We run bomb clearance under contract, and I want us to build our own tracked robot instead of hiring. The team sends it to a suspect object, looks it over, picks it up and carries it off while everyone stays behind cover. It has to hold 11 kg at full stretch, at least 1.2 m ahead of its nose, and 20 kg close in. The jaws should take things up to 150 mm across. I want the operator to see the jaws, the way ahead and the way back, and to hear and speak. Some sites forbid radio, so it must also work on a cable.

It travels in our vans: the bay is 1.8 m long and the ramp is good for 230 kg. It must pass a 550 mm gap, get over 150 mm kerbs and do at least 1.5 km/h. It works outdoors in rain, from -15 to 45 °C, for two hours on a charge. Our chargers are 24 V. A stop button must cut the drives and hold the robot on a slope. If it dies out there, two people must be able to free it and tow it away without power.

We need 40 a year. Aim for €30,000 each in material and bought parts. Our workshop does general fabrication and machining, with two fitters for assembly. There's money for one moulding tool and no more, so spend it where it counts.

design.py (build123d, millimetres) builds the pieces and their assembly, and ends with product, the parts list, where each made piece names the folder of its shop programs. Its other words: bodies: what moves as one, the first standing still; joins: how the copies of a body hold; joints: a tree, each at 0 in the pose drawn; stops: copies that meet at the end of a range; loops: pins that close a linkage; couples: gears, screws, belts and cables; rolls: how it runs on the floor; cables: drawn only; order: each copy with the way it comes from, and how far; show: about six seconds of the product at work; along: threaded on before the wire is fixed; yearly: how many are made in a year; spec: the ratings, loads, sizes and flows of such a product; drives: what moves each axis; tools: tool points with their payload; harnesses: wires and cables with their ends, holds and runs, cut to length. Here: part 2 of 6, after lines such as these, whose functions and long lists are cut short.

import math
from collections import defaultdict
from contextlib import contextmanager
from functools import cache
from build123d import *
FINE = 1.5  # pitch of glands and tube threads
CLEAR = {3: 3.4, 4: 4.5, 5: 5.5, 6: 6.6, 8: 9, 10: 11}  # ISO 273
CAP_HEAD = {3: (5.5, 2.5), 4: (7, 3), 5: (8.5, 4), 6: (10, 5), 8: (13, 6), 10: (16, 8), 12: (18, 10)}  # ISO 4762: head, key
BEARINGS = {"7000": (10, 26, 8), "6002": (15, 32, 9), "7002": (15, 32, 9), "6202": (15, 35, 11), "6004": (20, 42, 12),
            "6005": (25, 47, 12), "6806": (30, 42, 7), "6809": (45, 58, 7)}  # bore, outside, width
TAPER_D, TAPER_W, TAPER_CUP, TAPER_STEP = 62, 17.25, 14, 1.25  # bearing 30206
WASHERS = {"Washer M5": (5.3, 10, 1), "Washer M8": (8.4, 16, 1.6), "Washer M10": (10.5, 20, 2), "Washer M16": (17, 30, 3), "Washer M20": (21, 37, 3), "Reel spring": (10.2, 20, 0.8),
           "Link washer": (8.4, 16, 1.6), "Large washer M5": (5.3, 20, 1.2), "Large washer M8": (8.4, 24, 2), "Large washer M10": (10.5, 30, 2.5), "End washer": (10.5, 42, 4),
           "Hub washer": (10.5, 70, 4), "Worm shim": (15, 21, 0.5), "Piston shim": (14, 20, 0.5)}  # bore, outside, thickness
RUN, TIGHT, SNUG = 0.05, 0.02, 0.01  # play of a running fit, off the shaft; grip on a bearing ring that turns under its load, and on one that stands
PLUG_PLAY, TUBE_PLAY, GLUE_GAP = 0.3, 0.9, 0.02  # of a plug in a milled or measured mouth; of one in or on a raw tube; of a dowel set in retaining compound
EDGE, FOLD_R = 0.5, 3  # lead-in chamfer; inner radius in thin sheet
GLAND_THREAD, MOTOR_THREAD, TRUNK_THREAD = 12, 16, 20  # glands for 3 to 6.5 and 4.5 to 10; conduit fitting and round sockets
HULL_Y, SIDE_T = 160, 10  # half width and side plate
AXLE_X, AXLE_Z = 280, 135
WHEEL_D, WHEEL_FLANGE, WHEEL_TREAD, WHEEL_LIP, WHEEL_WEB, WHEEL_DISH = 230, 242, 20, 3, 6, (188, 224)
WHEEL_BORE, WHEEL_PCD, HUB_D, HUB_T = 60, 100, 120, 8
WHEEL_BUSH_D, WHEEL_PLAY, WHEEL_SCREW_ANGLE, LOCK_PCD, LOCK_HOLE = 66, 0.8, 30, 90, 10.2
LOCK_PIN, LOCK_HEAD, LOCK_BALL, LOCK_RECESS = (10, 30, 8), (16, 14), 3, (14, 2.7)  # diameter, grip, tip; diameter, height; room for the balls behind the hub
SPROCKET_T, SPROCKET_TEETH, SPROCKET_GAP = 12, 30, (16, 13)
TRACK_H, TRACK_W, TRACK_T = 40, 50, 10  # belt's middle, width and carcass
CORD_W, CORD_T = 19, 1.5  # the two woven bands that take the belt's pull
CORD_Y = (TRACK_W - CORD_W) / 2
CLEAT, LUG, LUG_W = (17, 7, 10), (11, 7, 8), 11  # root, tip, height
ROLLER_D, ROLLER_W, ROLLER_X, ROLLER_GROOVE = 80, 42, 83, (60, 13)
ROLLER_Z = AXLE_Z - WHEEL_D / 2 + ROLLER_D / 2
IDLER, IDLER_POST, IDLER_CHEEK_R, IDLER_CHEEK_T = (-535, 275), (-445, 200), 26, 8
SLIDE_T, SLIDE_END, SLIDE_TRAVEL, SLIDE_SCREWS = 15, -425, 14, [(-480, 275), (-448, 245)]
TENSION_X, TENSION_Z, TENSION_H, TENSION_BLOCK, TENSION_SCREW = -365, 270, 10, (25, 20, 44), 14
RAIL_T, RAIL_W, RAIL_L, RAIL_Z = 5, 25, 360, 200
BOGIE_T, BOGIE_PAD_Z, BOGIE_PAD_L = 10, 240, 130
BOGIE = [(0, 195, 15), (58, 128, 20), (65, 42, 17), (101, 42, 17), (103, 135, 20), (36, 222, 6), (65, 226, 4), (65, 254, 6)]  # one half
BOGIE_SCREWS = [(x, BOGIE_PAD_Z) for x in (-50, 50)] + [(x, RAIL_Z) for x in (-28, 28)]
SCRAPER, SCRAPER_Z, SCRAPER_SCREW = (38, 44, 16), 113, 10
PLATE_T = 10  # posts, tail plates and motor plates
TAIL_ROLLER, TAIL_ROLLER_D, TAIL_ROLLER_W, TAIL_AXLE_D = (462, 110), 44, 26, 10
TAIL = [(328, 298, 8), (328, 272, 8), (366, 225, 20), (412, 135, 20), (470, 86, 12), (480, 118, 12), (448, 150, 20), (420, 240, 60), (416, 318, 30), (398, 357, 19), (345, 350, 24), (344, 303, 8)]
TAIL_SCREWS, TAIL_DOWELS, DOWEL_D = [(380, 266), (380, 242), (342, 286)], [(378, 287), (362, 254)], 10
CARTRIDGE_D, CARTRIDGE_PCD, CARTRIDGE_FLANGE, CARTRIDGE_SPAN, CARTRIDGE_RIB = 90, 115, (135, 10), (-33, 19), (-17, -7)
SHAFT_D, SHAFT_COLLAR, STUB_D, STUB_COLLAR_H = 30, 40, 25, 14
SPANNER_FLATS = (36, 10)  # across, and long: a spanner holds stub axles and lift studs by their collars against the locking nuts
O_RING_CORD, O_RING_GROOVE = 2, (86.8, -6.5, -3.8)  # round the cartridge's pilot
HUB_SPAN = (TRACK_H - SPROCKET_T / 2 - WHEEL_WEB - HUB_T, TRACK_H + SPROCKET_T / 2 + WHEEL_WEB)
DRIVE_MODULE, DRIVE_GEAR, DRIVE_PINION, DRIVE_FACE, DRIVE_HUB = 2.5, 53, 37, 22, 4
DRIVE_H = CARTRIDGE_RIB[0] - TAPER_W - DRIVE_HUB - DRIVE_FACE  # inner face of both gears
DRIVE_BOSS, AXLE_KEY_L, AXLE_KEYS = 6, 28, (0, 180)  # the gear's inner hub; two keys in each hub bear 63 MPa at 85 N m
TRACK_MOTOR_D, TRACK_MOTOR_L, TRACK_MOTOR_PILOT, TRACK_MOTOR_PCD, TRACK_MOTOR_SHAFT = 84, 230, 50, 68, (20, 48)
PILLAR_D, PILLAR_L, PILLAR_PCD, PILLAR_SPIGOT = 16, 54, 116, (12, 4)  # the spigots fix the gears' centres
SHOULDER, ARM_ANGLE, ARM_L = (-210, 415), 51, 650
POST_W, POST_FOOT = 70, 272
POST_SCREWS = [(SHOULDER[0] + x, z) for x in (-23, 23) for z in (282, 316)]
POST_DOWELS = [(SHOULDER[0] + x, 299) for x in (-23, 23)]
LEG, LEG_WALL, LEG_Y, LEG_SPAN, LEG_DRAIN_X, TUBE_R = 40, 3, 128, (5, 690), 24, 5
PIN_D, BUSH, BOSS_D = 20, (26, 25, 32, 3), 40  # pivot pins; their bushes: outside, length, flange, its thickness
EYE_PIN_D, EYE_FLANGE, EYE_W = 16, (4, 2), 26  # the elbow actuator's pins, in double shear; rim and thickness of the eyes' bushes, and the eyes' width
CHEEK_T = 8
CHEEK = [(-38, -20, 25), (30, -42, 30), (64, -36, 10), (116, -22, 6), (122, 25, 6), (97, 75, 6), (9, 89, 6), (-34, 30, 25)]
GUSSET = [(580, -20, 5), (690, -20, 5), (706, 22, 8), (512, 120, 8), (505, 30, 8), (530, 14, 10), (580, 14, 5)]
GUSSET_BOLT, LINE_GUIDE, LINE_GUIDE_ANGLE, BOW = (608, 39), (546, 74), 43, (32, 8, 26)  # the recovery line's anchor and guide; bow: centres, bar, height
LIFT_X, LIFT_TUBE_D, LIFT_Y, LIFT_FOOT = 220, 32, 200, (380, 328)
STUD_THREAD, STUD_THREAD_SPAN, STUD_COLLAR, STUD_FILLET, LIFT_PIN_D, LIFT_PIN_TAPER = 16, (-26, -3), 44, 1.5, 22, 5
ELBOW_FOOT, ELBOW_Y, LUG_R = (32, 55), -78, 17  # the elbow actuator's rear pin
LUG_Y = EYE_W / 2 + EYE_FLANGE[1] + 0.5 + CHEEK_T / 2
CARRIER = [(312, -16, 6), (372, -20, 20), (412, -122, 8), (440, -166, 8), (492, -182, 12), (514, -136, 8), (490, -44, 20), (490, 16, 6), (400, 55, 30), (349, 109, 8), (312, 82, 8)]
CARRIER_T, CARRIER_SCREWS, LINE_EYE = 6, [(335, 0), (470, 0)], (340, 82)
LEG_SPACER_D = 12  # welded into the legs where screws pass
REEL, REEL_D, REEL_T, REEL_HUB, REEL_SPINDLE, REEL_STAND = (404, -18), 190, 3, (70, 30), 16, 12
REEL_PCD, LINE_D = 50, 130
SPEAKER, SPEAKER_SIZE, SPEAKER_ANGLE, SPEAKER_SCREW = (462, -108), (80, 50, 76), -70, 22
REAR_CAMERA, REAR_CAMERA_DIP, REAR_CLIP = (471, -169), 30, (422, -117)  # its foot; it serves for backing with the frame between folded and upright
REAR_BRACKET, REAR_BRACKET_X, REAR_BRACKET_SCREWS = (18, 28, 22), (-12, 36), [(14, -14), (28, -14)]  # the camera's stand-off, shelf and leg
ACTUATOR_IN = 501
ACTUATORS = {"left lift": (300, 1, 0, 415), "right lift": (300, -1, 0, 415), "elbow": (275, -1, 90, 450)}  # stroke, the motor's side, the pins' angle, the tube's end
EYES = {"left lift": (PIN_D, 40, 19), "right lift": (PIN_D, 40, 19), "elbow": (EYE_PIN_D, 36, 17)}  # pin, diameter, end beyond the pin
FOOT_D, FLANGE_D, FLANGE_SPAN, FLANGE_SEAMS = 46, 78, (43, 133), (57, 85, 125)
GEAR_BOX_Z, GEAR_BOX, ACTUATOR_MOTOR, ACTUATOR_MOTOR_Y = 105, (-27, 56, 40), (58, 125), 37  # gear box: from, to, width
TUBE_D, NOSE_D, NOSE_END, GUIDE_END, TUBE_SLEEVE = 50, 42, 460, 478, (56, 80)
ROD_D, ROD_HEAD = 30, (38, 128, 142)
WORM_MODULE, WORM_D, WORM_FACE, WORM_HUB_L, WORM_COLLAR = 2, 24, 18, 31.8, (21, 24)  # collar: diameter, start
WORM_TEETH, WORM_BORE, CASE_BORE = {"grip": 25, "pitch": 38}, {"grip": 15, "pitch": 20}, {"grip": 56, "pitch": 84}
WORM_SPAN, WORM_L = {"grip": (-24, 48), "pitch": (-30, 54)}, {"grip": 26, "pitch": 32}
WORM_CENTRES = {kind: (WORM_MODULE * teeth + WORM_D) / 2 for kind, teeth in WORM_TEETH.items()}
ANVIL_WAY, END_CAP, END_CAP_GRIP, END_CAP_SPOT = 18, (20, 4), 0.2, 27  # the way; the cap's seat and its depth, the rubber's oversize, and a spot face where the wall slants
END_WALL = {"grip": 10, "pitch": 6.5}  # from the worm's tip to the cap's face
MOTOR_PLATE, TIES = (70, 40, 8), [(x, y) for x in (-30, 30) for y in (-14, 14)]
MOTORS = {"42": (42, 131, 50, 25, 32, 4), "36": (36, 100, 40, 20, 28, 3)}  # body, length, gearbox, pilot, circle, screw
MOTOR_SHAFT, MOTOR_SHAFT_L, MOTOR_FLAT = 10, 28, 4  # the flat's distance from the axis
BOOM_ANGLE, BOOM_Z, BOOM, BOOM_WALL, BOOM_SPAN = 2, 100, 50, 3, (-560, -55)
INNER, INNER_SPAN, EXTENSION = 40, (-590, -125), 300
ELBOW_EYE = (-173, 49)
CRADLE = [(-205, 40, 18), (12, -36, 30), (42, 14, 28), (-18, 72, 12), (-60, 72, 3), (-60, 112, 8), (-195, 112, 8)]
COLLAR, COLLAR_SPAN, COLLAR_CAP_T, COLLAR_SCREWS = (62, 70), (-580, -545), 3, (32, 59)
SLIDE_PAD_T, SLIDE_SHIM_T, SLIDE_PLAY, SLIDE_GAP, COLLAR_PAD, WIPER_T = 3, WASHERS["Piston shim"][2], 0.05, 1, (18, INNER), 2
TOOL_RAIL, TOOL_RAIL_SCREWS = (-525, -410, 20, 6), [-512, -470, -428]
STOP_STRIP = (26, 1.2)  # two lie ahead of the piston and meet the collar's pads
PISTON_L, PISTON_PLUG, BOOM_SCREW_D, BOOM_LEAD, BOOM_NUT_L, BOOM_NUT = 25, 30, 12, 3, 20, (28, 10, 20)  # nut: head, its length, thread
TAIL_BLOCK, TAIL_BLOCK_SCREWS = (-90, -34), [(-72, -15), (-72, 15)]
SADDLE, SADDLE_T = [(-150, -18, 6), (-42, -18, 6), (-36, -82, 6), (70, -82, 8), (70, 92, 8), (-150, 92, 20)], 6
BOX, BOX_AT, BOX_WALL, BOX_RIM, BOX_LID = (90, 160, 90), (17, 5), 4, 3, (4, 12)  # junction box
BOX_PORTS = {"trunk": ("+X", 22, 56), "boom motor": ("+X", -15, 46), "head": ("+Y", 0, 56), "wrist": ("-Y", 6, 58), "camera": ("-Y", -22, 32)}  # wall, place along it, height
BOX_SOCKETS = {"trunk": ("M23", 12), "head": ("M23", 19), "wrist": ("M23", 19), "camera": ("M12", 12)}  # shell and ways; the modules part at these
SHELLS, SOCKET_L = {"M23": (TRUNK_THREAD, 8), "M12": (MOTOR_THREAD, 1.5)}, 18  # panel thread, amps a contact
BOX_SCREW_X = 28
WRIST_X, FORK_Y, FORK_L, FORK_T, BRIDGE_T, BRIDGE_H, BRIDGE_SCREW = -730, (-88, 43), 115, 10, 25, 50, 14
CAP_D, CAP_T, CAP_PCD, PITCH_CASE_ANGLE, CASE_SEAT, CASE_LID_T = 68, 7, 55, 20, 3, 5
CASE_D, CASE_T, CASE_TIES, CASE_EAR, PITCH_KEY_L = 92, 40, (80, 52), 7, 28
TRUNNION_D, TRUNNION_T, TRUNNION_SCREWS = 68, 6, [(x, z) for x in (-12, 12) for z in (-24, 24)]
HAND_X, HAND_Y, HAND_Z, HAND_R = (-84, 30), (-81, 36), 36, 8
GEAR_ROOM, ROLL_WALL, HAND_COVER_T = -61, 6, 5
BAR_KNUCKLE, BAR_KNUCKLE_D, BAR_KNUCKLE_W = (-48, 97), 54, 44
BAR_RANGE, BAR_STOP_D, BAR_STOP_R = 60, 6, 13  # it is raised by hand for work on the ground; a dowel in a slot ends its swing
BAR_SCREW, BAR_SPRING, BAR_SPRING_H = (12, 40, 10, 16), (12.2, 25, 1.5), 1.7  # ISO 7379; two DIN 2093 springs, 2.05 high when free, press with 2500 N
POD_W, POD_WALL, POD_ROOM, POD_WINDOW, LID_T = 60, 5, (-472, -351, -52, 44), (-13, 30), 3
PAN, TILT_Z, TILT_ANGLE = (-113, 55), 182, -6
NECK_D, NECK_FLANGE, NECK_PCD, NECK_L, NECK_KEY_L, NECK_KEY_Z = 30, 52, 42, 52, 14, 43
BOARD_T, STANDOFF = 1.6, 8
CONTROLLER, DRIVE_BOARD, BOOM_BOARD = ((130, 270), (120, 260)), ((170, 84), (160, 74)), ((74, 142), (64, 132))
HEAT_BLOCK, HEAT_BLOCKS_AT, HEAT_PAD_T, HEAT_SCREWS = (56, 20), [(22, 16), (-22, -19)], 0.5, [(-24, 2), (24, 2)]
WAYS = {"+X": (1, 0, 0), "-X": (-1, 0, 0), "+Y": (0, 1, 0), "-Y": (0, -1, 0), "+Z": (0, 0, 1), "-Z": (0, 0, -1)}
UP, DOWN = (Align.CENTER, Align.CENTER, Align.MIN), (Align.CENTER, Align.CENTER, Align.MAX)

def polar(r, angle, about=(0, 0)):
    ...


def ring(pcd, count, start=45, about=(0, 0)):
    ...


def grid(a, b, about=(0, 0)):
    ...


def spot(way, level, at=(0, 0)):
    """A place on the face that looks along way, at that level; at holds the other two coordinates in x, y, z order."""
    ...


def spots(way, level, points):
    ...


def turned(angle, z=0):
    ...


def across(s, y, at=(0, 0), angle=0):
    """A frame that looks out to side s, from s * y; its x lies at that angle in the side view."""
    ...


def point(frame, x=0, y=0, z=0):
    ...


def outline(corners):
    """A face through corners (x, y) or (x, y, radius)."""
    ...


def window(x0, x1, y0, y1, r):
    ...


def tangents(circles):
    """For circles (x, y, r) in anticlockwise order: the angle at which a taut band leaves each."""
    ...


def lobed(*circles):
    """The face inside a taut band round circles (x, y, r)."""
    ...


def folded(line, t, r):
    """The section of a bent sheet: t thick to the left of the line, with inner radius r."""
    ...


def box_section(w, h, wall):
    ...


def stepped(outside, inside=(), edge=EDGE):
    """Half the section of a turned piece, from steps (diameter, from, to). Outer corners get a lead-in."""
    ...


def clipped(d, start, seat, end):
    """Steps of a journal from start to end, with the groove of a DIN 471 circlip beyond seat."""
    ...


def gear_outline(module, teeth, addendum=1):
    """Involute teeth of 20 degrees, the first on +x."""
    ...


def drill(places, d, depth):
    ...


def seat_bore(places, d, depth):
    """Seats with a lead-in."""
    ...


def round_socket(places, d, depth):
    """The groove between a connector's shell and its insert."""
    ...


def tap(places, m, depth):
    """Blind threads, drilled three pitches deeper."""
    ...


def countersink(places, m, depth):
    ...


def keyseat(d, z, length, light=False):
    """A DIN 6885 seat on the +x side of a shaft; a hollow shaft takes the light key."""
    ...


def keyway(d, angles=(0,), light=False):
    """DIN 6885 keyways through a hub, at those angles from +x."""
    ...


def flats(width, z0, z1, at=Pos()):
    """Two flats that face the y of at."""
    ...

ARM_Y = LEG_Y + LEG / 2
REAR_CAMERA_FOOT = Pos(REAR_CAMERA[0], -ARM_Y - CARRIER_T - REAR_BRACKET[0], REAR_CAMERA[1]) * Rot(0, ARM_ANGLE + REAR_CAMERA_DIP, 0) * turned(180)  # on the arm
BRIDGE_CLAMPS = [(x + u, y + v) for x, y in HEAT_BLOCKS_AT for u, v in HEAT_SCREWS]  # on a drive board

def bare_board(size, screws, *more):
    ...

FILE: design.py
def make_controller_board():
    return bare_board(*CONTROLLER)


def make_drive_board():
    return bare_board(*DRIVE_BOARD, *BRIDGE_CLAMPS)


def heat_plate(t):
    with BuildPart() as plate:
        Box(*HEAT_BLOCK, t, align=UP)
        drill(spots("+Z", t, HEAT_SCREWS), CLEAR[3], t)
    return plate.part


def make_heat_block():
    return heat_plate(STANDOFF - HEAT_PAD_T)


def make_boom_board():
    return bare_board(*BOOM_BOARD)


# ---- Running gear

def belt_circles(lift):
    return [(*IDLER, ROLLER_D / 2 + lift), (-AXLE_X, AXLE_Z, WHEEL_D / 2 + lift), (AXLE_X, AXLE_Z, WHEEL_D / 2 + lift)]


def belt_stations():
    """Each cleat's point on the belt's cord and its outward angle, at the sprockets' pitch."""
    circles = belt_circles(TRACK_T / 2)
    leaves, legs = tangents(circles), []
    for k, (c, n) in enumerate(zip(circles, [*circles[1:], circles[0]])):
        wrap = (leaves[k] - leaves[k - 1]) % 360
        legs += [(math.radians(wrap) * c[2], c, leaves[k - 1], True), (math.dist(polar(c[2], leaves[k], c), polar(n[2], leaves[k], n)), c, leaves[k], False)]
    total = sum(leg[0] for leg in legs)
    pitch = total / round(total * SPROCKET_TEETH / (math.pi * (WHEEL_D + TRACK_T)))
    stations, run = [], 0
    for length, c, angle, bent in legs[3:] + legs[:3]:
        while run < length - 1e-6:
            a = angle + math.degrees(run / c[2]) * bent
            stations.append((polar(0 if bent else run, a + 90, polar(c[2], a, c)), a))
            run += pitch
        run -= length
    return stations


def belt_teeth(size, way):
    """Cleats (way 1) or lugs (way -1) all round the belt."""
    root, tip, height = size
    with BuildSketch(Plane.XZ) as teeth:
        with Locations(*[Pos(*p) * Rot(0, 0, a + 90 - 90 * way) for p, a in belt_stations()]):
            Polygon((TRACK_T / 2 - 1, -root / 2), (TRACK_T / 2 + height, -tip / 2), (TRACK_T / 2 + height, tip / 2), (TRACK_T / 2 - 1, root / 2), align=None)
    return teeth.sketch


def make_track_cord():
    with BuildPart() as cord:
        extrude(Plane.XZ * lobed(*belt_circles((TRACK_T + CORD_T) / 2)), CORD_W / 2, both=True)
        extrude(Plane.XZ * lobed(*belt_circles((TRACK_T - CORD_T) / 2)), CORD_W / 2, both=True, mode=Mode.SUBTRACT)
    return cord.part


def track_cords():
    return [Pos(0, s * CORD_Y, 0) * make_track_cord() for s in (-1, 1)]


def make_track():
    with BuildPart() as belt:
        extrude(Plane.XZ * lobed(*belt_circles(TRACK_T)), TRACK_W / 2, both=True)
        extrude(Plane.XZ * lobed(*belt_circles(0)), TRACK_W / 2, both=True, mode=Mode.SUBTRACT)
        extrude(belt_teeth(CLEAT, 1).moved(Pos(0, TRACK_W / 2, 0)), TRACK_W)
        extrude(belt_teeth(LUG, -1).moved(Pos(0, LUG_W / 2, 0)), LUG_W)
        add(track_cords(), mode=Mode.SUBTRACT)
    return belt.part


def wheel_half(bore):
    r, face = WHEEL_D / 2, WHEEL_TREAD + WHEEL_LIP
    with BuildPart() as wheel:
        revolve(Plane.XZ * outline([(bore / 2, 0), (r - 1, 0), (r, 1), (r, WHEEL_TREAD), (WHEEL_FLANGE / 2 - EDGE, WHEEL_TREAD), (WHEEL_FLANGE / 2, WHEEL_TREAD + EDGE),
                                    (WHEEL_FLANGE / 2, face - 1), (WHEEL_FLANGE / 2 - 1, face), (WHEEL_DISH[1] / 2, face), (WHEEL_DISH[0] / 2, WHEEL_WEB), (bore / 2, WHEEL_WEB)]))
    return wheel.part


def make_wheel_half():
    with BuildPart() as wheel:
        add(wheel_half(WHEEL_BORE))
        drill(spots("+Z", WHEEL_WEB, ring(WHEEL_PCD, 4)), CLEAR[8], WHEEL_WEB)
    return wheel.part


WHEEL_SCREWS, LOCK_PINS = ring(WHEEL_PCD, 4, WHEEL_SCREW_ANGLE), ring(LOCK_PCD, 2, 0)


def make_drive_wheel_half():
    with BuildPart() as wheel:
        add(wheel_half(WHEEL_BUSH_D))
        countersink(spots("+Z", WHEEL_WEB, WHEEL_SCREWS), 6, WHEEL_WEB)
        drill(spots("+Z", WHEEL_WEB, LOCK_PINS), LOCK_HOLE, WHEEL_WEB)
    return wheel.part


def sprocket_plate(bore, *holes):
    width, depth = SPROCKET_GAP
    with BuildPart() as sprocket:
        with BuildSketch():
            Circle(WHEEL_D / 2)
            with PolarLocations(WHEEL_D / 2, SPROCKET_TEETH):
                SlotOverall(2 * depth, width, mode=Mode.SUBTRACT)
            Circle(bore / 2 + 0.2, mode=Mode.SUBTRACT)
        extrude(amount=SPROCKET_T)
        for d, points in holes:
            drill(spots("+Z", SPROCKET_T, points), d, SPROCKET_T)
    return sprocket.part


def make_front_sprocket():
    return sprocket_plate(WHEEL_BORE, (CLEAR[8], ring(WHEEL_PCD, 4)))


def make_sprocket():
    """A wheel half is screwed to each face. The faces are ground, as the lock pins' grip and the wheel's end play depend on them."""
    return sprocket_plate(WHEEL_BUSH_D, (6, [(x, s * y) for x, y in WHEEL_SCREWS for s in (-1, 1)]), (LOCK_HOLE, LOCK_PINS))


HUB_STEPS = [(HUB_D, HUB_SPAN[0], HUB_SPAN[0] + HUB_T), (WHEEL_BORE - RUN, HUB_SPAN[0] + HUB_T, HUB_SPAN[1])]
HUB_END = HUB_SPAN[1] + WHEEL_PLAY


def make_drive_hub():
    holes = spots("-Z", HUB_SPAN[0], ring(LOCK_PCD, 6, 0))
    with BuildPart() as hub:
        revolve(stepped([HUB_STEPS[0], (*HUB_STEPS[1][:2], HUB_END)], [(SHAFT_D, HUB_SPAN[0], HUB_END)]))
        keyway(SHAFT_D, AXLE_KEYS)
        drill(holes, LOCK_HOLE, HUB_T)
        drill(holes, *LOCK_RECESS)
    return hub.part


def make_wheel_bush():
    return sleeve(WHEEL_BUSH_D - RUN, WHEEL_BORE, SPROCKET_T + 2 * WHEEL_WEB)


def two_seats(bearing, z0, z1, between):
    _, d, w = BEARINGS[bearing]
    return [(d - TIGHT, z0, z0 + w), (between, z0 + w, z1 - w), (d - TIGHT, z1 - w, z1)]


def make_front_hub():
    with BuildPart() as hub:
        revolve(stepped(HUB_STEPS, two_seats("6005", *HUB_SPAN, 42)))
        drill(spots("-Z", HUB_SPAN[0], ring(WHEEL_PCD, 4)), 8, HUB_T)
    return hub.part


def make_stub_axle():
    with BuildPart() as axle:
        revolve(stepped([(20, -38, -14), (16.5, -14, -8), (STUB_D - RUN, -8, 0), (SHAFT_COLLAR, 0, STUB_COLLAR_H), (31, STUB_COLLAR_H, HUB_SPAN[0]), (STUB_D, HUB_SPAN[0], HUB_SPAN[1] + 0.2)]))
        flats(SPANNER_FLATS[0], STUB_COLLAR_H - SPANNER_FLATS[1], STUB_COLLAR_H)
        tap([Pos(0, 0, HUB_SPAN[1] + 0.2)], 10, 22)
    return axle.part


GEAR_SPAN = (DRIVE_H - DRIVE_BOSS, DRIVE_H + DRIVE_FACE + DRIVE_HUB)
AXLE_KEYS_Z = (sum(GEAR_SPAN) / 2, sum(HUB_SPAN) / 2)


def make_drive_shaft():
    journal, collar = CARTRIDGE_RIB[0] - TAPER_W + 1, CARTRIDGE_RIB[1] + TAPER_W
    with BuildPart() as shaft:
        revolve(stepped([(SHAFT_D - RUN, GEAR_SPAN[0] + 0.25, journal - 1), (SHAFT_D + TIGHT, journal, collar), (SHAFT_COLLAR, collar, HUB_SPAN[0]),
                         (SHAFT_D - RUN, HUB_SPAN[0], HUB_SPAN[1] - 0.5)]))
        for z in AXLE_KEYS_Z:
            for angle in AXLE_KEYS:
                extrude(keyseat(SHAFT_D, z, AXLE_KEY_L).moved(turned(angle)), 10, mode=Mode.SUBTRACT)
        tap([spot("+Z", HUB_SPAN[1] - 0.5), spot("-Z", GEAR_SPAN[0] + 0.25)], 10, 22)
    return shaft.part


def make_cartridge():
    (z0, z1), (d, t) = CARTRIDGE_SPAN, CARTRIDGE_FLANGE
    with BuildPart() as cartridge:
        revolve(stepped([(CARTRIDGE_D - RUN, z0, O_RING_GROOVE[1]), O_RING_GROOVE, (CARTRIDGE_D - RUN, O_RING_GROOVE[2], 0), (d, 0, t), (76, t, z1)],
                        [(TAPER_D - TIGHT, z0, CARTRIDGE_RIB[0]), (55, *CARTRIDGE_RIB), (TAPER_D - TIGHT, CARTRIDGE_RIB[1], z1)]))
        drill(spots("+Z", t, ring(CARTRIDGE_PCD, 6, 30)), CLEAR[8], t)
    return cartridge.part


def make_drive_gear():
    """Runs in adhesive open-gear grease, inside the closed hull."""
    with BuildPart() as gear:
        extrude(gear_outline(DRIVE_MODULE, DRIVE_GEAR), DRIVE_FACE)
        Cylinder(24, DRIVE_BOSS, align=DOWN)
        Cylinder(21, DRIVE_FACE + DRIVE_HUB, align=UP)
        Hole(SHAFT_D / 2)
        keyway(SHAFT_D, AXLE_KEYS)
    return gear.part


PINION_HUB = (36, 12)


def make_drive_pinion():
    with BuildPart() as gear:
        extrude(gear_outline(DRIVE_MODULE, DRIVE_PINION), DRIVE_FACE)
        Cylinder(PINION_HUB[0] / 2, DRIVE_FACE + PINION_HUB[1], align=UP)
        Hole(TRACK_MOTOR_SHAFT[0] / 2)
        keyway(TRACK_MOTOR_SHAFT[0])
        drill([spot("+Y", PINION_HUB[0] / 2, (0, DRIVE_FACE + 7))], 5, 10)
    return gear.part


def make_track_motor_plate():
    with BuildPart() as plate:
        with BuildSketch() as blank:
            Circle(TRACK_MOTOR_D / 2 + 1)
            with PolarLocations(PILLAR_PCD / 4, 3):
                SlotCenterToCenter(PILLAR_PCD / 2, PILLAR_D + 4)
            fillet([v for v in blank.vertices() if math.hypot(v.X, v.Y) < TRACK_MOTOR_D / 2 + 3], 6)
        extrude(amount=PLATE_T)
        seat_bore([spot("-Z", 0)], TRACK_MOTOR_PILOT, PLATE_T)
        countersink(spots("+Z", PLATE_T, ring(TRACK_MOTOR_PCD, 4)), 6, PLATE_T)
        drill(spots("+Z", PLATE_T, ring(PILLAR_PCD, 3, 0)), PILLAR_SPIGOT[0], PLATE_T)
        countersink(spots("-Z", 0, ring(PILLAR_PCD, 3, 0)), 8, PLATE_T)
    return plate.part


def sleeve(d, bore, length, edge=EDGE):
    with BuildPart() as part:
        revolve(stepped([(d, 0, length)], [(bore, 0, length)], edge))
    return part.part


def make_end_washer():
    bore, d, t = WASHERS["End washer"]
    return sleeve(d, bore, t)


def make_hub_washer():
    bore, d, t = WASHERS["Hub washer"]
    return make_ring(bore, d, t)


def make_cone_spacer():
    """Faced at fitting to leave the two taper bearings 0.03 of end play"""
    return sleeve(36, SHAFT_D + 0.1, CARTRIDGE_RIB[1] - CARTRIDGE_RIB[0] + 2 * TAPER_STEP)


def make_motor_pillar():
    d, length = PILLAR_SPIGOT
    with BuildPart() as pillar:
        revolve(stepped([(d - RUN, -length, 0), (PILLAR_D, 0, PILLAR_L), (d - RUN, PILLAR_L, PILLAR_L + length)]))
        tap([spot("+Z", PILLAR_L + length), spot("-Z", -length)], 8, 22)
    return pillar.part


ROLLER_SPAN = (TRACK_H - ROLLER_W / 2, TRACK_H + ROLLER_W / 2)
AXLE_END = ROLLER_SPAN[1] + 0.2
IDLER_CHEEK_H = AXLE_END + WASHERS["Washer M10"][2]  # a washer on the axle's end holds the cheek clear of the idler and its outer ring


def make_roller():
    d, w = ROLLER_GROOVE
    with BuildPart() as roller:
        revolve(stepped([(ROLLER_D, -ROLLER_W / 2, -w / 2), (d, -w / 2, w / 2), (ROLLER_D, w / 2, ROLLER_W / 2)], two_seats("6202", -ROLLER_W / 2, ROLLER_W / 2, 30)))
    return roller.part


def make_roller_axle():
    with BuildPart() as axle:
        revolve(stepped([(21, SLIDE_T, ROLLER_SPAN[0]), (15, ROLLER_SPAN[0], AXLE_END)], [(10.2, SLIDE_T, AXLE_END)]))
    return axle.part


def make_idler_post():
    return sleeve(24, 10.5, IDLER_CHEEK_H - SLIDE_T)


def make_idler_slide():
    (x, z), (px, pz) = IDLER, IDLER_POST
    with BuildPart() as slide:
        extrude(Plane.XZ * outline([(x - 22, z + 20, 16), (x - 22, z - 12, 20), (px - 8, pz - 20, 15), (SLIDE_END, pz - 20, 15), (SLIDE_END, z + 20, 4)]), SLIDE_T / 2, both=True)
        with BuildSketch(Plane.XZ):
            with Locations(*SLIDE_SCREWS):
                SlotCenterToCenter(SLIDE_TRAVEL, CLEAR[8])
        extrude(amount=SLIDE_T, both=True, mode=Mode.SUBTRACT)
        drill(spots("+Y", SLIDE_T / 2, [IDLER, IDLER_POST]), 10, SLIDE_T)
    return slide.part


def side_plate(shape, t, *holes):
    """A flat piece about y = 0, with through holes (diameter, points)."""
    with BuildPart() as plate:
        extrude(Plane.XZ * shape, t / 2, both=True)
        for d, points in holes:
            drill(spots("+Y", t / 2, points), d, t)
    return plate.part


def make_idler_cheek():
    return side_plate(lobed((*IDLER, IDLER_CHEEK_R), (*IDLER_POST, IDLER_CHEEK_R - 4)), IDLER_CHEEK_T, (CLEAR[10], [IDLER, IDLER_POST]))


def make_tension_block():
    """Stands on the hull's side at z = 0."""
    length, height, width = TENSION_BLOCK
    with BuildPart() as block:
        Box(length, width, height, align=UP)
        drill([spot("+X", length / 2, (0, TENSION_H))], 10, length)
        drill(spots("+Z", height, [(0, -TENSION_SCREW), (0, TENSION_SCREW)]), CLEAR[6], height)
    return block.part


def make_side_rail():
    return side_plate(window(-RAIL_L / 2, RAIL_L / 2, RAIL_Z - RAIL_W / 2, RAIL_Z + RAIL_W / 2, 3), RAIL_T, (CLEAR[8], BOGIE_SCREWS[2:]))


def make_bogie_pad():
    return side_plate(window(-BOGIE_PAD_L / 2, BOGIE_PAD_L / 2, BOGIE_PAD_Z - RAIL_W / 2, BOGIE_PAD_Z + RAIL_W / 2, 3), RAIL_T, (CLEAR[8], BOGIE_SCREWS[:2]))


def make_bogie():
    shape = outline(BOGIE + [(-x, z, r) for x, z, r in BOGIE[:0:-1]])
    scrapers = [(s * ROLLER_X + k * SCRAPER_SCREW, SCRAPER_Z) for s in (-1, 1) for k in (-1, 1)]
    return side_plate(shape, BOGIE_T, (CLEAR[8], BOGIE_SCREWS), (10, [(s * ROLLER_X, ROLLER_Z) for s in (-1, 1)]), (5, scrapers))


def make_scraper():
    length, height, width = SCRAPER
    with BuildPart() as block:
        Box(length, width, height, align=UP)
        drill(spots("+Z", height, [(-SCRAPER_SCREW, 0), (SCRAPER_SCREW, 0)]), CLEAR[5], height)
    return block.part


def make_tail_plate():
    return side_plate(outline(TAIL), PLATE_T, (CLEAR[8], TAIL_SCREWS), (DOWEL_D, TAIL_DOWELS), (PIN_D, [LIFT_FOOT]), (8, [TAIL_ROLLER]))


def make_tail_roller():
    with BuildPart() as roller:
        revolve(stepped([(20, 0, 3.5), (TAIL_ROLLER_D, 3.5, 3.5 + TAIL_ROLLER_W)], [(TAIL_AXLE_D + 0.2, 0, 3.5 + TAIL_ROLLER_W)], 1))
    return roller.part


EYE_HALF = EYE_W / 2 + EYE_FLANGE[1] + 0.2  # an eye with its bushes and its play


def make_lift_stud():
    eye, (tip, relief) = LIFT_Y - HULL_Y, STUD_THREAD_SPAN
    with BuildPart() as stud:
        revolve(stepped([(STUD_THREAD, tip, relief), (STUD_THREAD - 3, relief, 2), (PIN_D - RUN, 2, PLATE_T), (STUD_COLLAR, PLATE_T, eye - EYE_HALF),
                         *clipped(PIN_D - RUN, eye - EYE_HALF, eye + EYE_HALF, eye + 20)]))
        fillet(stud.edges().filter_by(GeomType.CIRCLE).sort_by_distance((0, 0, eye - EYE_HALF))[0], STUD_FILLET)
        flats(SPANNER_FLATS[0], eye - EYE_HALF - SPANNER_FLATS[1], eye - EYE_HALF)
    return stud.part


def make_shoulder_post():
    x, z = SHOULDER
    r = POST_W / 2
    shape = outline([(x - r, POST_FOOT, 4), (x + r, POST_FOOT, 4), (x + r, z + 30, 28), (x - r, z + 30, 28)])
    return side_plate(shape, PLATE_T, (PIN_D, [SHOULDER]), (8, POST_SCREWS), (DOWEL_D, POST_DOWELS))


# ---- Upper arm

def make_leg():
    """Its foot is coped to the shoulder tube, and welded all round."""
    with BuildPart() as leg:
        extrude(Plane.YZ.offset(LEG_SPAN[0]) * box_section(LEG, LEG, LEG_WALL), LEG_SPAN[1] - LEG_SPAN[0])
        drill([spot("+Y", LEG / 2)], BOSS_D, LEG)
        drill([spot("-Z", -LEG / 2, (LEG_DRAIN_X, 0))], CLEAR[4], LEG_WALL)
        drill([spot("+Y", LEG / 2, (LIFT_X, 0))], LIFT_TUBE_D + 0.2, LEG)
        drill([spot("+Y", LEG / 2, (ARM_L, 0))], PIN_D, LEG)
        drill(spots("+Y", LEG / 2, CARRIER_SCREWS), CLEAR[6], LEG)
        drill(spots("+Y", LEG / 2, CARRIER_SCREWS), LEG_SPACER_D + 0.2, LEG / 2)
    return leg.part


def make_leg_spacer():
    return sleeve(LEG_SPACER_D, CLEAR[6], LEG - LEG_WALL)


def pivot_tube(half):
    with BuildPart() as tube:
        revolve(stepped([(BOSS_D, -half, half)], [(BUSH[0], -half, BUSH[1] - half), (BUSH[0] - 2, BUSH[1] - half, half - BUSH[1]), (BUSH[0], half - BUSH[1], half)]))
    return tube.part


SHOULDER_HALF, ELBOW_HALF = HULL_Y - BUSH[3] - 0.5, LEG_Y - LEG / 2 - BUSH[3] - 0.5
LIFT_HALF = LIFT_Y - EYE_HALF


def make_shoulder_tube():
    return pivot_tube(SHOULDER_HALF)


def make_elbow_tube():
    return pivot_tube(ELBOW_HALF)


def make_lift_tube():
    with BuildPart() as tube:
        Cylinder(LIFT_TUBE_D / 2, 2 * LIFT_HALF - 1)
        Hole(LIFT_PIN_D / 2)
        drill([spot("+X", LIFT_TUBE_D / 2)], 5, LIFT_TUBE_D / 2)
    return tube.part


def make_lift_pin():
    """It tapers to its journals inside the tube, and has no shoulder to notch them."""
    end, body = clipped(PIN_D - RUN, LIFT_HALF, LIFT_Y + EYE_HALF, LIFT_Y + 20)[1:], (LIFT_PIN_D - PLUG_PLAY) / 2
    with BuildPart() as pin:
        revolve(stepped([*[(d, -b, -a) for d, a, b in end[::-1]], (PIN_D - RUN, -LIFT_Y - EYE_HALF, LIFT_Y + EYE_HALF), *end]))
        Cylinder(body, 2 * (LIFT_HALF - LIFT_PIN_TAPER))
        with Locations(spot("+Z", LIFT_HALF), spot("-Z", -LIFT_HALF)):
            Cone(body, (PIN_D - RUN) / 2, LIFT_PIN_TAPER, align=DOWN)
    return pin.part


def pivot_pin(d, half):
    with BuildPart() as pin:
        revolve(stepped([(d - RUN, -half, half)], edge=1))
        tap([spot("+Z", half), spot("-Z", -half)], 8, 18)
    return pin.part


def make_shoulder_pin():
    return pivot_pin(PIN_D, HULL_Y + PLATE_T)


def make_elbow_pin():
    return pivot_pin(PIN_D, ARM_Y + CHEEK_T)


def make_anchor_pin():
    return pivot_pin(EYE_PIN_D, ARM_Y + CHEEK_T)


LEVER_PIN = (ELBOW_Y - LUG_Y - CHEEK_T / 2, BOOM / 2 + CHEEK_T)


def make_lever_pin():
    return pivot_pin(EYE_PIN_D, (LEVER_PIN[1] - LEVER_PIN[0]) / 2)


def make_shoulder_cheek():
    return side_plate(outline(CHEEK), CHEEK_T, (BOSS_D + 0.3, [(0, 0)]), (EYE_PIN_D, [ELBOW_FOOT]))


def make_elbow_plate():
    return side_plate(outline(GUSSET), CHEEK_T, (PIN_D, [(ARM_L, 0)]), (8, [GUSSET_BOLT]), (CLEAR[4], ring(BOW[0], 2, LINE_GUIDE_ANGLE, LINE_GUIDE)))


def make_anchor_lug():
    return side_plate(lobed((0, 0, 29), (*ELBOW_FOOT, LUG_R)), CHEEK_T, (BOSS_D + 0.3, [(0, 0)]), (EYE_PIN_D, [ELBOW_FOOT]))


SPEAKER_SCREWS = [polar(k * SPEAKER_SCREW, SPEAKER_ANGLE + 90, SPEAKER) for k in (-1, 1)]


def make_reel_carrier():
    with BuildPart() as carrier:
        add(side_plate(outline(CARRIER), CARRIER_T, (CLEAR[6], CARRIER_SCREWS + SPEAKER_SCREWS), (14, [LINE_EYE]),
                       (5, [REAR_CLIP, *[point(REAR_CAMERA_FOOT, x, 0, z)[::2] for x, z in REAR_BRACKET_SCREWS]])))
        countersink([spot("+Y", CARRIER_T / 2, REEL)], 8, CARRIER_T)
    return carrier.part


REAR_BRACKET_LINE = [(REAR_BRACKET[1] - REAR_BRACKET[0], 0), (-REAR_BRACKET[0], 0), (-REAR_BRACKET[0], -REAR_BRACKET[2])]


def make_rear_bracket():
    """The rear camera stands upright on z = 0."""
    with BuildPart() as bracket:
        extrude(Plane.YZ.offset(REAR_BRACKET_X[0]) * folded(REAR_BRACKET_LINE, LID_T, FOLD_R), REAR_BRACKET_X[1] - REAR_BRACKET_X[0])
        drill([Pos()], CLEAR[6], LID_T)
        drill(spots("-Y", -REAR_BRACKET[0], REAR_BRACKET_SCREWS), CLEAR[5], LID_T)
    return bracket.part


REEL_END = REEL_STAND + 2 * REEL_T + REEL_HUB[1]

# The line's free end runs from the reel through the guide to its anchor: place, height over the leg, direction
LINE_END = [((REEL[0], REEL[1] + LINE_D / 2), CARRIER_T + REEL_END - 20, (1, 0, 0.2)), (LINE_GUIDE, CHEEK_T + 12, (1, 0, -0.7)), ((GUSSET_BOLT[0] - 8, GUSSET_BOLT[1] + 4), CHEEK_T + 3, (1, 0, -0.5))]


def make_reel_spindle():
    with BuildPart() as spindle:
        revolve(stepped([(28, 0, REEL_STAND), (REEL_SPINDLE - 0.1, REEL_STAND, REEL_END - 1), (10, REEL_END - 1, REEL_END + 0.5),
                         (8, REEL_END + 0.5, REEL_END + 3.5), (10, REEL_END + 3.5, REEL_END + 16)]))
        tap([spot("-Z", 0)], 8, 16)
    return spindle.part


def make_reel_flange():
    with BuildPart() as flange:
        Cylinder(REEL_D / 2, REEL_T, align=UP)
        Hole(REEL_SPINDLE / 2 + 0.5)
        drill(spots("+Z", REEL_T, ring(REEL_PCD, 4)), CLEAR[4], REEL_T)
    return flange.part


def make_reel_hub():
    d, w = REEL_HUB
    with BuildPart() as hub:
        revolve(stepped([(d, 0, w)], [(REEL_SPINDLE, 0, w)]))
        drill(spots("+Z", w, ring(REEL_PCD, 4)), 4, w)
    return hub.part


# ---- Worm drives of wrist and gripper, packed with synthetic worm gear grease

WORM_LEAD = math.pi * WORM_MODULE


def worm_bore(mouth, kind):
    """Room for a worm, seats for its two bearings, and the anvil's way with the seat of its cap."""
    length, (_, seat, width) = WORM_SPAN[kind][1] - WORM_SPAN[kind][0], BEARINGS["7000"]
    far_end = mouth * spot("-Z", -length - END_WALL[kind])
    seat_bore([mouth], *BEARINGS["7002"][1:])
    for d, depth in ((29, length - width), (seat - SNUG, length), (21, length + 1), (ANVIL_WAY, length + END_WALL[kind])):
        drill([mouth], d, depth)
    seat_bore([far_end], *END_CAP)


def case_outline(*more):
    """The wrist gear case's ring and ears, blended into more faces."""
    with BuildSketch() as sketch:
        Circle(CASE_D / 2)
        RectangleRounded(CASE_TIES[0] + 2 * CASE_EAR, CASE_TIES[1] + 2 * CASE_EAR, CASE_EAR)
        for face in more:
            add(face)
        fillet([v for v in sketch.vertices() if abs(math.hypot(v.X, v.Y) - CASE_D / 2) < 0.01], 10)
    return sketch.sketch


def make_wrist_gear_case():
    (tip, end), y = WORM_SPAN["pitch"], WORM_CENTRES["pitch"]
    mouth, top, ear = spot("+X", end, (y, 0)), y + MOTOR_PLATE[0] / 2, CASE_TIES[0] / 2 + CASE_EAR
    boss = outline([(-ear, 0), (ear, 0), (end, 2 * y - top), (end, top), (end - 16, top, 3), (end - 30, y + 19, 12), (tip - 5, y + 19, 6), (-ear, CASE_TIES[1] / 2 + CASE_EAR, 6)])
    with BuildPart() as case:
        extrude(case_outline(boss), CASE_T / 2, both=True)
        fillet(case.edges().filter_by(Axis.Z).sort_by_distance((ear, 0, 0))[0], 10)
        seat_bore([spot("+Z", CASE_T / 2), spot("-Z", -CASE_T / 2)], CASE_BORE["pitch"], CASE_T / 2)
        drill(spots("+Z", CASE_T / 2, grid(*CASE_TIES)), CLEAR[5], CASE_T)
        worm_bore(mouth, "pitch")
        drill([spot("-X", -ear, (y, 0))], END_CAP_SPOT, ear + tip - END_WALL["pitch"])
        tap([mouth * Pos(*p) for p in TIES], 4, 10)
    return case.part


def make_worm(kind):
    """One start, right hand. The motor's shaft floats in its D-bore, so that the bearings take all thrust."""
    crest, root, flank = WORM_D / 2 + WORM_MODULE, WORM_D / 2 - 1.25 * WORM_MODULE, math.tan(math.radians(20))
    (tip, end), half, (collar, start) = WORM_SPAN[kind], WORM_L[kind] / 2, WORM_COLLAR
    seats = tip + BEARINGS["7000"][2], end - BEARINGS["7002"][2] - WASHERS["Worm shim"][2]
    gap = [(r, s * (WORM_LEAD / 4 + (r - WORM_D / 2) * flank)) for r, s in ((root, -1), (crest + 0.5, -1), (crest + 0.5, 1), (root, 1))]
    with BuildPart() as worm:
        revolve(stepped([(10 + SNUG, tip, seats[0]), (14, seats[0], -half), (2 * crest, -half, half), (18, half, start), (collar, start, seats[1]), (15 + SNUG, seats[1], end)]))
        with BuildLine() as turn:
            Helix(WORM_LEAD, WORM_LEAD, WORM_D / 2)
        groove = sweep(Plane.XZ * outline(gap), turn.line, is_frenet=True, mode=Mode.PRIVATE)
        for k in range(-3, 3):
            add(groove.moved(Pos(0, 0, k * WORM_LEAD)), mode=Mode.SUBTRACT)
        with BuildSketch(Plane.XY.offset(end)):
            Circle((MOTOR_SHAFT + RUN) / 2)
            with Locations((MOTOR_FLAT + RUN / 2, 0)):
                Rectangle(MOTOR_SHAFT, MOTOR_SHAFT, align=(Align.MIN, Align.CENTER), mode=Mode.SUBTRACT)
        extrude(amount=MOTOR_PLATE[2] - MOTOR_SHAFT_L - 2, mode=Mode.SUBTRACT)
    return worm.part


def make_worm_wheel(kind):
    """Plunge-hobbed to match its worm, so that they bear along a line."""
    r, hub = WORM_MODULE * WORM_TEETH[kind] / 2, WORM_BORE[kind] / 2 + 5.5
    twist = math.degrees(WORM_FACE * WORM_MODULE / WORM_D / r)
    teeth = gear_outline(WORM_MODULE, WORM_TEETH[kind], 1.3).moved(turned(-twist / 2, -WORM_FACE / 2))
    with BuildPart() as wheel:
        add(Solid.extrude_linear_with_rotation(teeth, (0, 0, -WORM_FACE / 2), (0, 0, WORM_FACE), twist))
        Torus(WORM_CENTRES[kind], WORM_D / 2 - WORM_MODULE, rotation=(0, 0, 180 / WORM_TEETH[kind]), mode=Mode.SUBTRACT)  # the throat
        drill([spot("+Z", WORM_FACE / 2), spot("-Z", -WORM_FACE / 2)], 2 * r - 15, 5)
        Cylinder(hub, WORM_HUB_L)
        Hole(WORM_BORE[kind] / 2)
        keyway(WORM_BORE[kind])
    return wheel.part


def make_motor_plate():
    """The motor's face lies on z = 0."""
    length, width, t = MOTOR_PLATE
    *_, pilot, pcd, m = MOTORS["42"]
    with BuildPart() as plate:
        extrude(window(-length / 2, length / 2, -width / 2, width / 2, 3), t)
        Hole(pilot / 2)
        countersink(spots("+Z", t, ring(pcd, 4)), m, t)
        drill(spots("+Z", t, TIES), CLEAR[4], t)
    return plate.part


# ---- Actuators

ACTUATOR_SOCKET_X = GEAR_BOX[1] + ACTUATOR_MOTOR[1] - 30


def actuator_socket(name):
    """The mouth of its M17 socket, on the motor's side."""
    side = ACTUATORS[name][1]
    return across(side, ACTUATOR_MOTOR_Y + ACTUATOR_MOTOR[0] / 2 + 4, (ACTUATOR_SOCKET_X, GEAR_BOX_Z))


def bushed_eye(at, pin, z0, z1):
    """Flats, bush and pin hole, about the y of at. The bush's chamfers clear a journal's fillet."""
    rim, t = EYE_FLANGE
    flats(EYE_W, z0, z1, at)
    with Locations(at * spot("+Y", 0)):
        Cylinder(pin / 2 + rim, EYE_W + 2 * t)
        Cylinder(pin / 2, EYE_W + 2 * t, mode=Mode.SUBTRACT)
    with Locations(*[at * across(s, EYE_W / 2 + t) for s in (-1, 1)]):
        Cone(pin / 2 - EDGE, pin / 2 + STUD_FILLET, STUD_FILLET + EDGE, align=DOWN, mode=Mode.SUBTRACT)


def make_actuator(name):
    (stroke, side, angle, tube), (z0, z1), (x0, x1, w), (d, length) = ACTUATORS[name], FLANGE_SPAN, GEAR_BOX, ACTUATOR_MOTOR
    (head, start, end), (pin, eye, beyond) = ROD_HEAD, EYES[name]
    face = spot("+X", x1, (side * ACTUATOR_MOTOR_Y, GEAR_BOX_Z))
    with BuildPart() as motor:
        revolve(stepped([(d, -8, 12), (d - 1.5, 12, length - 14), (d - 4, length - 14, length)], edge=0.7))
    with BuildPart() as case:
        revolve(stepped([(eye, -beyond, 24), (FOOT_D, 24, z0), (FLANGE_D, z0, z1), (56, z1, z1 + 10), (TUBE_D, z1 + 10, tube), (NOSE_D, tube, NOSE_END)],
                        [(0, -beyond, start), (head + 0.2, start, end + stroke), (ROD_D + 0.2, end + stroke, NOSE_END)]))
        for z in FLANGE_SEAMS:
            revolve(stepped([(FLANGE_D + 2, z - 0.5, z + 0.5)], [(FLANGE_D - 2, z - 0.5, z + 0.5)], 0), mode=Mode.SUBTRACT)
        bushed_eye(turned(angle), pin, -beyond, 24)
        extrude(face * square(w, 6), x0 - x1)
        add(motor.part.moved(face))
        with Locations(*spots("+Z", z1, TIES), *[face * Pos(*p, length - 2) for p in ring(d - 18, 2)]):
            Cylinder(CAP_HEAD[5][0] / 2, 5, align=UP)  # heads of the tie screws
        with Locations(actuator_socket(name)):
            Cylinder(10.5, 10, align=DOWN)
        round_socket([actuator_socket(name)], 15, 10)
    return case.part


def make_actuator_guide(name):
    tube = ACTUATORS[name][3]
    with BuildPart() as guide:
        revolve(stepped([(TUBE_D - 3, tube, NOSE_END + 4), (NOSE_D - 2, NOSE_END + 4, GUIDE_END)], [(NOSE_D, tube, NOSE_END), (ROD_D + 0.2, NOSE_END, GUIDE_END)]))
    return guide.part


def make_actuator_rod(name):
    pin, eye, beyond = EYES[name]
    with BuildPart() as rod:
        revolve(stepped([ROD_HEAD, (ROD_D, ROD_HEAD[2], ACTUATOR_IN - beyond), (eye, ACTUATOR_IN - beyond, ACTUATOR_IN + beyond)], edge=1))
        bushed_eye(turned(ACTUATORS[name][2], ACTUATOR_IN), pin, -beyond, beyond)
    return rod.part


# ---- Boom

BOOM_CLIP = (-250, 8)  # where the hanging lead leaves the boom


def make_outer_boom():
    with BuildPart() as tube:
        extrude(Plane.YZ.offset(BOOM_SPAN[0]) * box_section(BOOM, BOOM, BOOM_WALL), BOOM_SPAN[1] - BOOM_SPAN[0])
        drill(spots("+Y", BOOM / 2, [(x, 0) for x in TOOL_RAIL_SCREWS]), CLEAR[6], BOOM)
        drill(spots("-Z", -BOOM / 2, TAIL_BLOCK_SCREWS), CLEAR[5], BOOM_WALL)
        drill([spot("-Y", -BOOM / 2, BOOM_CLIP)], 5, BOOM_WALL)
    return tube.part


PISTON_SCREWS = [(INNER_SPAN[1] - PISTON_PLUG / 2, 0)]


def make_inner_boom():
    with BuildPart() as tube:
        extrude(Plane.YZ.offset(INNER_SPAN[0]) * box_section(INNER, INNER, BOOM_WALL), INNER_SPAN[1] - INNER_SPAN[0])
        countersink(spots("+Z", INNER / 2, PISTON_SCREWS) + spots("-Z", -INNER / 2, PISTON_SCREWS), 4, BOOM_WALL)
    return tube.part


def make_stop_strip():
    w, t = STOP_STRIP
    with BuildPart() as strip:
        extrude(window(BOOM_SPAN[0] + EXTENSION, INNER_SPAN[1], -w / 2, w / 2, 1), t)
        drill(spots("+Z", t, PISTON_SCREWS), 11, t)
    return strip.part


def square(side, r):
    return window(-side / 2, side / 2, -side / 2, side / 2, r)


PAD_SEATS = BOOM / 2 - BOOM_WALL - SLIDE_PLAY - SLIDE_PAD_T - SLIDE_SHIM_T, INNER / 2 + SLIDE_PLAY + SLIDE_PAD_T + SLIDE_SHIM_T  # from the tubes' axis: on the piston, in the collar
PISTON_SEATS = [turned(90 * k) * spot("+X", PAD_SEATS[0], (0, PISTON_L / 2)) for k in range(4)]
COLLAR_SEATS = [Rot(90 * k, 0, 0) * Pos(BOOM_SPAN[0] - COLLAR_PAD[0] / 2, 0, -PAD_SEATS[1]) for k in range(4)]


def make_boom_piston():
    """Its shoulder lies on z = 0, and its plug enters the inner tube along -z."""
    with BuildPart() as piston:
        extrude(square(BOOM - 2 * BOOM_WALL - 2 * SLIDE_GAP, 3), PISTON_L)
        extrude(square(INNER - 2 * BOOM_WALL - PLUG_PLAY, 3), -PISTON_PLUG)
        Hole(BOOM_SCREW_D / 2 + 1)
        drill([Pos(0, 0, PISTON_L)], BOOM_NUT[2], 22)
        drill([Pos(0, 0, PISTON_L)], BOOM_NUT[2] - FINE, 26)
        drill([spot("+Y", INNER / 2, (0, -PISTON_PLUG / 2))], 4, INNER)
        drill([spot("+Y", BOOM / 2, (0, PISTON_L / 2))], 5, BOOM / 2)
        drill([seat * Pos(0, 0, 5) for seat in PISTON_SEATS], WASHERS["Piston shim"][1] + 0.2, 5)
    return piston.part


def make_piston_pad():
    return make_disc(WASHERS["Piston shim"][1], SLIDE_PAD_T)


def collar_strip(*size):
    with BuildPart() as strip:
        Box(*size, align=UP)
    return strip.part


def make_collar_pad():
    return collar_strip(*COLLAR_PAD, SLIDE_PAD_T)


def make_collar_shim():
    return collar_strip(COLLAR_PAD[0], 2 * (PAD_SEATS[1] - TUBE_R), SLIDE_SHIM_T)


def make_boom_wiper():
    with BuildPart() as wiper:
        extrude(square(2 * PAD_SEATS[1], TUBE_R), WIPER_T)
        extrude(square(INNER, TUBE_R), WIPER_T, mode=Mode.SUBTRACT)
    return wiper.part


def make_boom_collar():
    """Welded all round to the outer tube; the pads are then shimmed into line with it."""
    with BuildPart() as collar:
        with BuildSketch(Plane.YZ.offset(COLLAR_SPAN[0])):
            RectangleRounded(*COLLAR, 8)
        extrude(amount=COLLAR_SPAN[1] - COLLAR_SPAN[0])
        extrude(Plane.YZ.offset(BOOM_SPAN[0]) * square(BOOM + TUBE_PLAY, TUBE_R), 50, mode=Mode.SUBTRACT)
        extrude(Plane.YZ.offset(COLLAR_SPAN[0]) * square(2 * PAD_SEATS[1], TUBE_R), 50, mode=Mode.SUBTRACT)
        tap(spots("-X", COLLAR_SPAN[0], grid(*COLLAR_SCREWS)), 4, 10)
    return collar.part


def make_collar_cap():
    """Keeps pads and wiper in, and takes the extension's end stop."""
    with BuildPart() as cap:
        with BuildSketch():
            RectangleRounded(*COLLAR, 8)
            add(square(INNER + 2 * SLIDE_GAP, TUBE_R), mode=Mode.SUBTRACT)
        extrude(amount=COLLAR_CAP_T)
        drill(spots("+Z", COLLAR_CAP_T, grid(*COLLAR_SCREWS)), CLEAR[4], COLLAR_CAP_T)
    return cap.part


def make_tool_rail():
    x0, x1, w, t = TOOL_RAIL
    return side_plate(window(x0, x1, -w / 2, w / 2, 3), t, (6, [(x, 0) for x in TOOL_RAIL_SCREWS]))


def make_boom_tail():
    """Its screws draw it down onto the tube's floor."""
    (x0, x1), half = TAIL_BLOCK, BOOM / 2 - BOOM_WALL
    with BuildPart() as block:
        extrude(Plane.YZ.offset(x0) * window(TUBE_PLAY / 2 - half, half - TUBE_PLAY / 2, -half, half - TUBE_PLAY, 3), BOOM_SPAN[1] - x0)
        extrude(Plane.YZ.offset(BOOM_SPAN[1]) * window(-MOTOR_PLATE[0] / 2, MOTOR_PLATE[0] / 2, -24, 24, 4), x1 - BOOM_SPAN[1])
        drill([spot("+X", x1)], BOOM_SCREW_D + 2, x1 - x0)
        drill([spot("+X", x1)], 26, 25)
        seat_bore([spot("+X", x1)], *BEARINGS["6002"][1:])
        tap(spots("+X", x1, TIES), 4, 10)
        tap(spots("-Z", BOOM_WALL - BOOM / 2, TAIL_BLOCK_SCREWS), 5, 12)
    return block.part


def make_cradle_plate():
    return side_plate(outline(CRADLE), CHEEK_T, (BOSS_D + 0.3, [(0, 0)]), (EYE_PIN_D, [ELBOW_EYE]))


def make_elbow_lever():
    return side_plate(lobed((0, 0, 29), (*ELBOW_EYE, LUG_R)), CHEEK_T, (BOSS_D + 0.3, [(0, 0)]), (EYE_PIN_D, [ELBOW_EYE]))


def make_saddle():
    with BuildPart() as saddle:
        extrude(outline(SADDLE), -SADDLE_T)
        drill([Pos(*PAN)], NECK_D, SADDLE_T)  # passes the head's plug
        drill(spots("+Z", 0, ring(NECK_PCD, 4, 45, PAN)), CLEAR[4], SADDLE_T)
        drill(spots("+Z", 0, grid(*BOOM_BOARD[1], BOX_AT)), 3, SADDLE_T)
    return saddle.part


def box_port(name):
    way, along, z = BOX_PORTS[name]
    return spot(way, BOX["XY".index(way[1])] / 2 * sum(WAYS[way]), (along, z))


def box_screws(y, z):
    return [spot(way, s * y, (k * BOX_SCREW_X, z)) for way, s in (("-Y", -1), ("+Y", 1)) for k in (-1, 1)]


def box_mouth(play):
    """The raw tube is milled out to this for the lid's spigot."""
    x, y = (side / 2 - BOX_RIM - play / 2 for side in BOX[:2])
    return window(-x, x, -y, y, 3.5)


def make_junction_box():
    with BuildPart() as box:
        extrude(box_section(*BOX[:2], BOX_WALL), BOX[2])
        extrude(Plane.XY.offset(BOX[2]) * box_mouth(0), -BOX_LID[1] - 1, mode=Mode.SUBTRACT)
        for name in BOX_PORTS:
            drill([box_port(name)], SHELLS[BOX_SOCKETS[name][0]][0] if name in BOX_SOCKETS else GLAND_THREAD, BOX_WALL)
        drill(box_screws(BOX[1] / 2, BOX[2] - BOX_LID[1] / 2), CLEAR[4], BOX_WALL)
    return box.part


def make_junction_lid():
    x, y = BOX[0] / 2, BOX[1] / 2
    with BuildPart() as lid:
        extrude(window(-x, x, -y, y, TUBE_R), BOX_LID[0])
        extrude(box_mouth(PLUG_PLAY), -BOX_LID[1])
        extrude(window(8 - x, x - 8, 20 - y, y - 20, 8), -BOX_LID[1], mode=Mode.SUBTRACT)
        tap(box_screws(y - BOX_RIM - PLUG_PLAY / 2, -BOX_LID[1] / 2), 4, 9)
    return lid.part


# ---- Wrist

BRIDGE_SCREWS = [(FORK_L + BRIDGE_T / 2, k * BRIDGE_SCREW) for k in (-1, 1)]
BRIDGE_DOWEL = (FORK_L + BRIDGE_T / 2, 0)
PITCH_CASE_Y = FORK_Y[1] + FORK_T + CASE_SEAT + CASE_T / 2
PITCH_CASE = Pos(0, PITCH_CASE_Y, 0) * Rot(0, PITCH_CASE_ANGLE, 0) * spot("-Y", 0)
BAR_STOP = polar(BAR_STOP_R, BOOM_ANGLE, BAR_KNUCKLE)
FORK_CLIP, BRIDGE_CLIP, HAND_CLIP = (66, 0), Pos(FORK_L + BRIDGE_T / 2, -20, BRIDGE_H / 2), Pos(18, 16) * turned(-90, HAND_Z)


def make_wrist_bridge():
    with BuildPart() as bridge:
        with Locations((FORK_L, FORK_Y[0], 0)):
            Box(BRIDGE_T, FORK_Y[1] - FORK_Y[0], BRIDGE_H, align=(Align.MIN, Align.MIN, Align.CENTER))
        for way, y in zip(("-Y", "+Y"), FORK_Y):
            tap(spots(way, y, BRIDGE_SCREWS), 8, 18)
            drill([spot(way, y, BRIDGE_DOWEL)], 8 + GLUE_GAP, 13)
            with Locations(spot(way, y, BRIDGE_DOWEL) * Pos(0, 0, -13)):
                Cone(0, 3.85, 2.3, align=DOWN, mode=Mode.SUBTRACT)
        tap([BRIDGE_CLIP], 5, 10)
    return bridge.part


FORK_TAIL = [(50, -BRIDGE_H / 2, 30), (FORK_L + BRIDGE_T, -BRIDGE_H / 2, 3), (FORK_L + BRIDGE_T, BRIDGE_H / 2, 3)]


def make_fork_cheek_left():
    x, z = BAR_KNUCKLE
    shape = outline([(-36, -36, 34), (18, -36, 34), *FORK_TAIL, (42, BRIDGE_H / 2, 12), (30, 92, 50), (x + 10, z + 28, 26), (x - 30, z + 16, 22), (x - 22, z - 22, 20), (-36, 52, 20)])
    with BuildPart() as cheek:
        add(side_plate(shape, FORK_T, (CLEAR[8], BRIDGE_SCREWS), (8, [BRIDGE_DOWEL]), (BAR_SCREW[2], [BAR_KNUCKLE]), (BAR_STOP_D + GLUE_GAP, [BAR_STOP]),
                       (4, ring(CAP_PCD, 4)), (5, [FORK_CLIP])))
        seat_bore([spot("-Y", -FORK_T / 2)], BEARINGS["6004"][1] - SNUG, FORK_T)
    return cheek.part


def make_fork_cheek_right():
    """Its inner face lies on y = 0; the spigot centres the gear case."""
    _, seat, width = BEARINGS["6004"]
    case, tail = Plane.XZ.location * turned(-PITCH_CASE_ANGLE), window(0, FORK_L + BRIDGE_T, -BRIDGE_H / 2, BRIDGE_H / 2, 3)
    with BuildPart() as cheek:
        extrude(case * case_outline(), -FORK_T)
        extrude(Plane.XZ * tail, -FORK_T)
        fillet([e for e in cheek.edges().filter_by(Axis.Y) if abs(abs(e.center().Z) - BRIDGE_H / 2) < 0.01 and 0 < e.center().X < FORK_L], 8.5)
        extrude(case * case_outline(), -FORK_T - CASE_SEAT)
        with Locations(spot("+Y", FORK_T)):
            Cylinder((CASE_BORE["pitch"] - RUN) / 2, 6, align=UP)
        chamfer(cheek.edges().sort_by(Axis.Y)[-1], EDGE)
        seat_bore([spot("-Y", 0)], seat - SNUG, width)
        drill([spot("-Y", 0)], seat - 6, FORK_T + 6)
        countersink(spots("+Y", FORK_T, BRIDGE_SCREWS), 8, FORK_T)
        drill([spot("-Y", 0, BRIDGE_DOWEL)], 8, FORK_T)
        drill(spots("-Y", 0, [point(PITCH_CASE, *p)[::2] for p in grid(*CASE_TIES)]), 5, FORK_T + CASE_SEAT)
    return cheek.part


def make_bearing_cap():
    with BuildPart() as cap:
        revolve(stepped([(CAP_D, 0, CAP_T)], [(BEARINGS["6004"][1], 0, 2), (36, 2, 4), (0, 4, CAP_T)]))
        drill(spots("+Z", CAP_T, ring(CAP_PCD, 4)), CLEAR[4], CAP_T)
    return cap.part


def make_case_lid():
    with BuildPart() as lid:
        extrude(case_outline(), CASE_LID_T)
        drill([spot("-Z", 0)], CASE_BORE["pitch"] - 4, 3)
        drill(spots("+Z", CASE_LID_T, grid(*CASE_TIES)), CLEAR[5], CASE_LID_T)
    return lid.part


TRUNNION_STEPS = [(20 - RUN, -2, 0), (TRUNNION_D, 0, TRUNNION_T), (26, TRUNNION_T, TRUNNION_T + 1)]
TRUNNION_END, PITCH_WHEEL_Z = TRUNNION_T + 1 + BEARINGS["6004"][2], PITCH_CASE_Y - HAND_Y[1]


def make_idle_trunnion():
    with BuildPart() as trunnion:
        revolve(stepped([*TRUNNION_STEPS, (20, TRUNNION_T + 1, TRUNNION_END)]))
        countersink(spots("+Z", TRUNNION_T, TRUNNION_SCREWS), 5, TRUNNION_T)
    return trunnion.part


def make_drive_trunnion():
    d, end = WORM_BORE["pitch"], PITCH_WHEEL_Z + WORM_HUB_L / 2 - 0.5
    with BuildPart() as trunnion:
        revolve(stepped([*TRUNNION_STEPS, (d, TRUNNION_T + 1, end)]))
        countersink(spots("+Z", TRUNNION_T, TRUNNION_SCREWS), 5, TRUNNION_T)
        extrude(keyseat(d, PITCH_WHEEL_Z, PITCH_KEY_L), 5, mode=Mode.SUBTRACT)
        tap([Pos(0, 0, end)], 8, 16)
    return trunnion.part


def make_wheel_spacer():
    return sleeve(26, WORM_BORE["pitch"] + 0.1, PITCH_WHEEL_Z - WORM_HUB_L / 2 - TRUNNION_END)


ROLL_MOTOR_X = GEAR_ROOM + ROLL_WALL
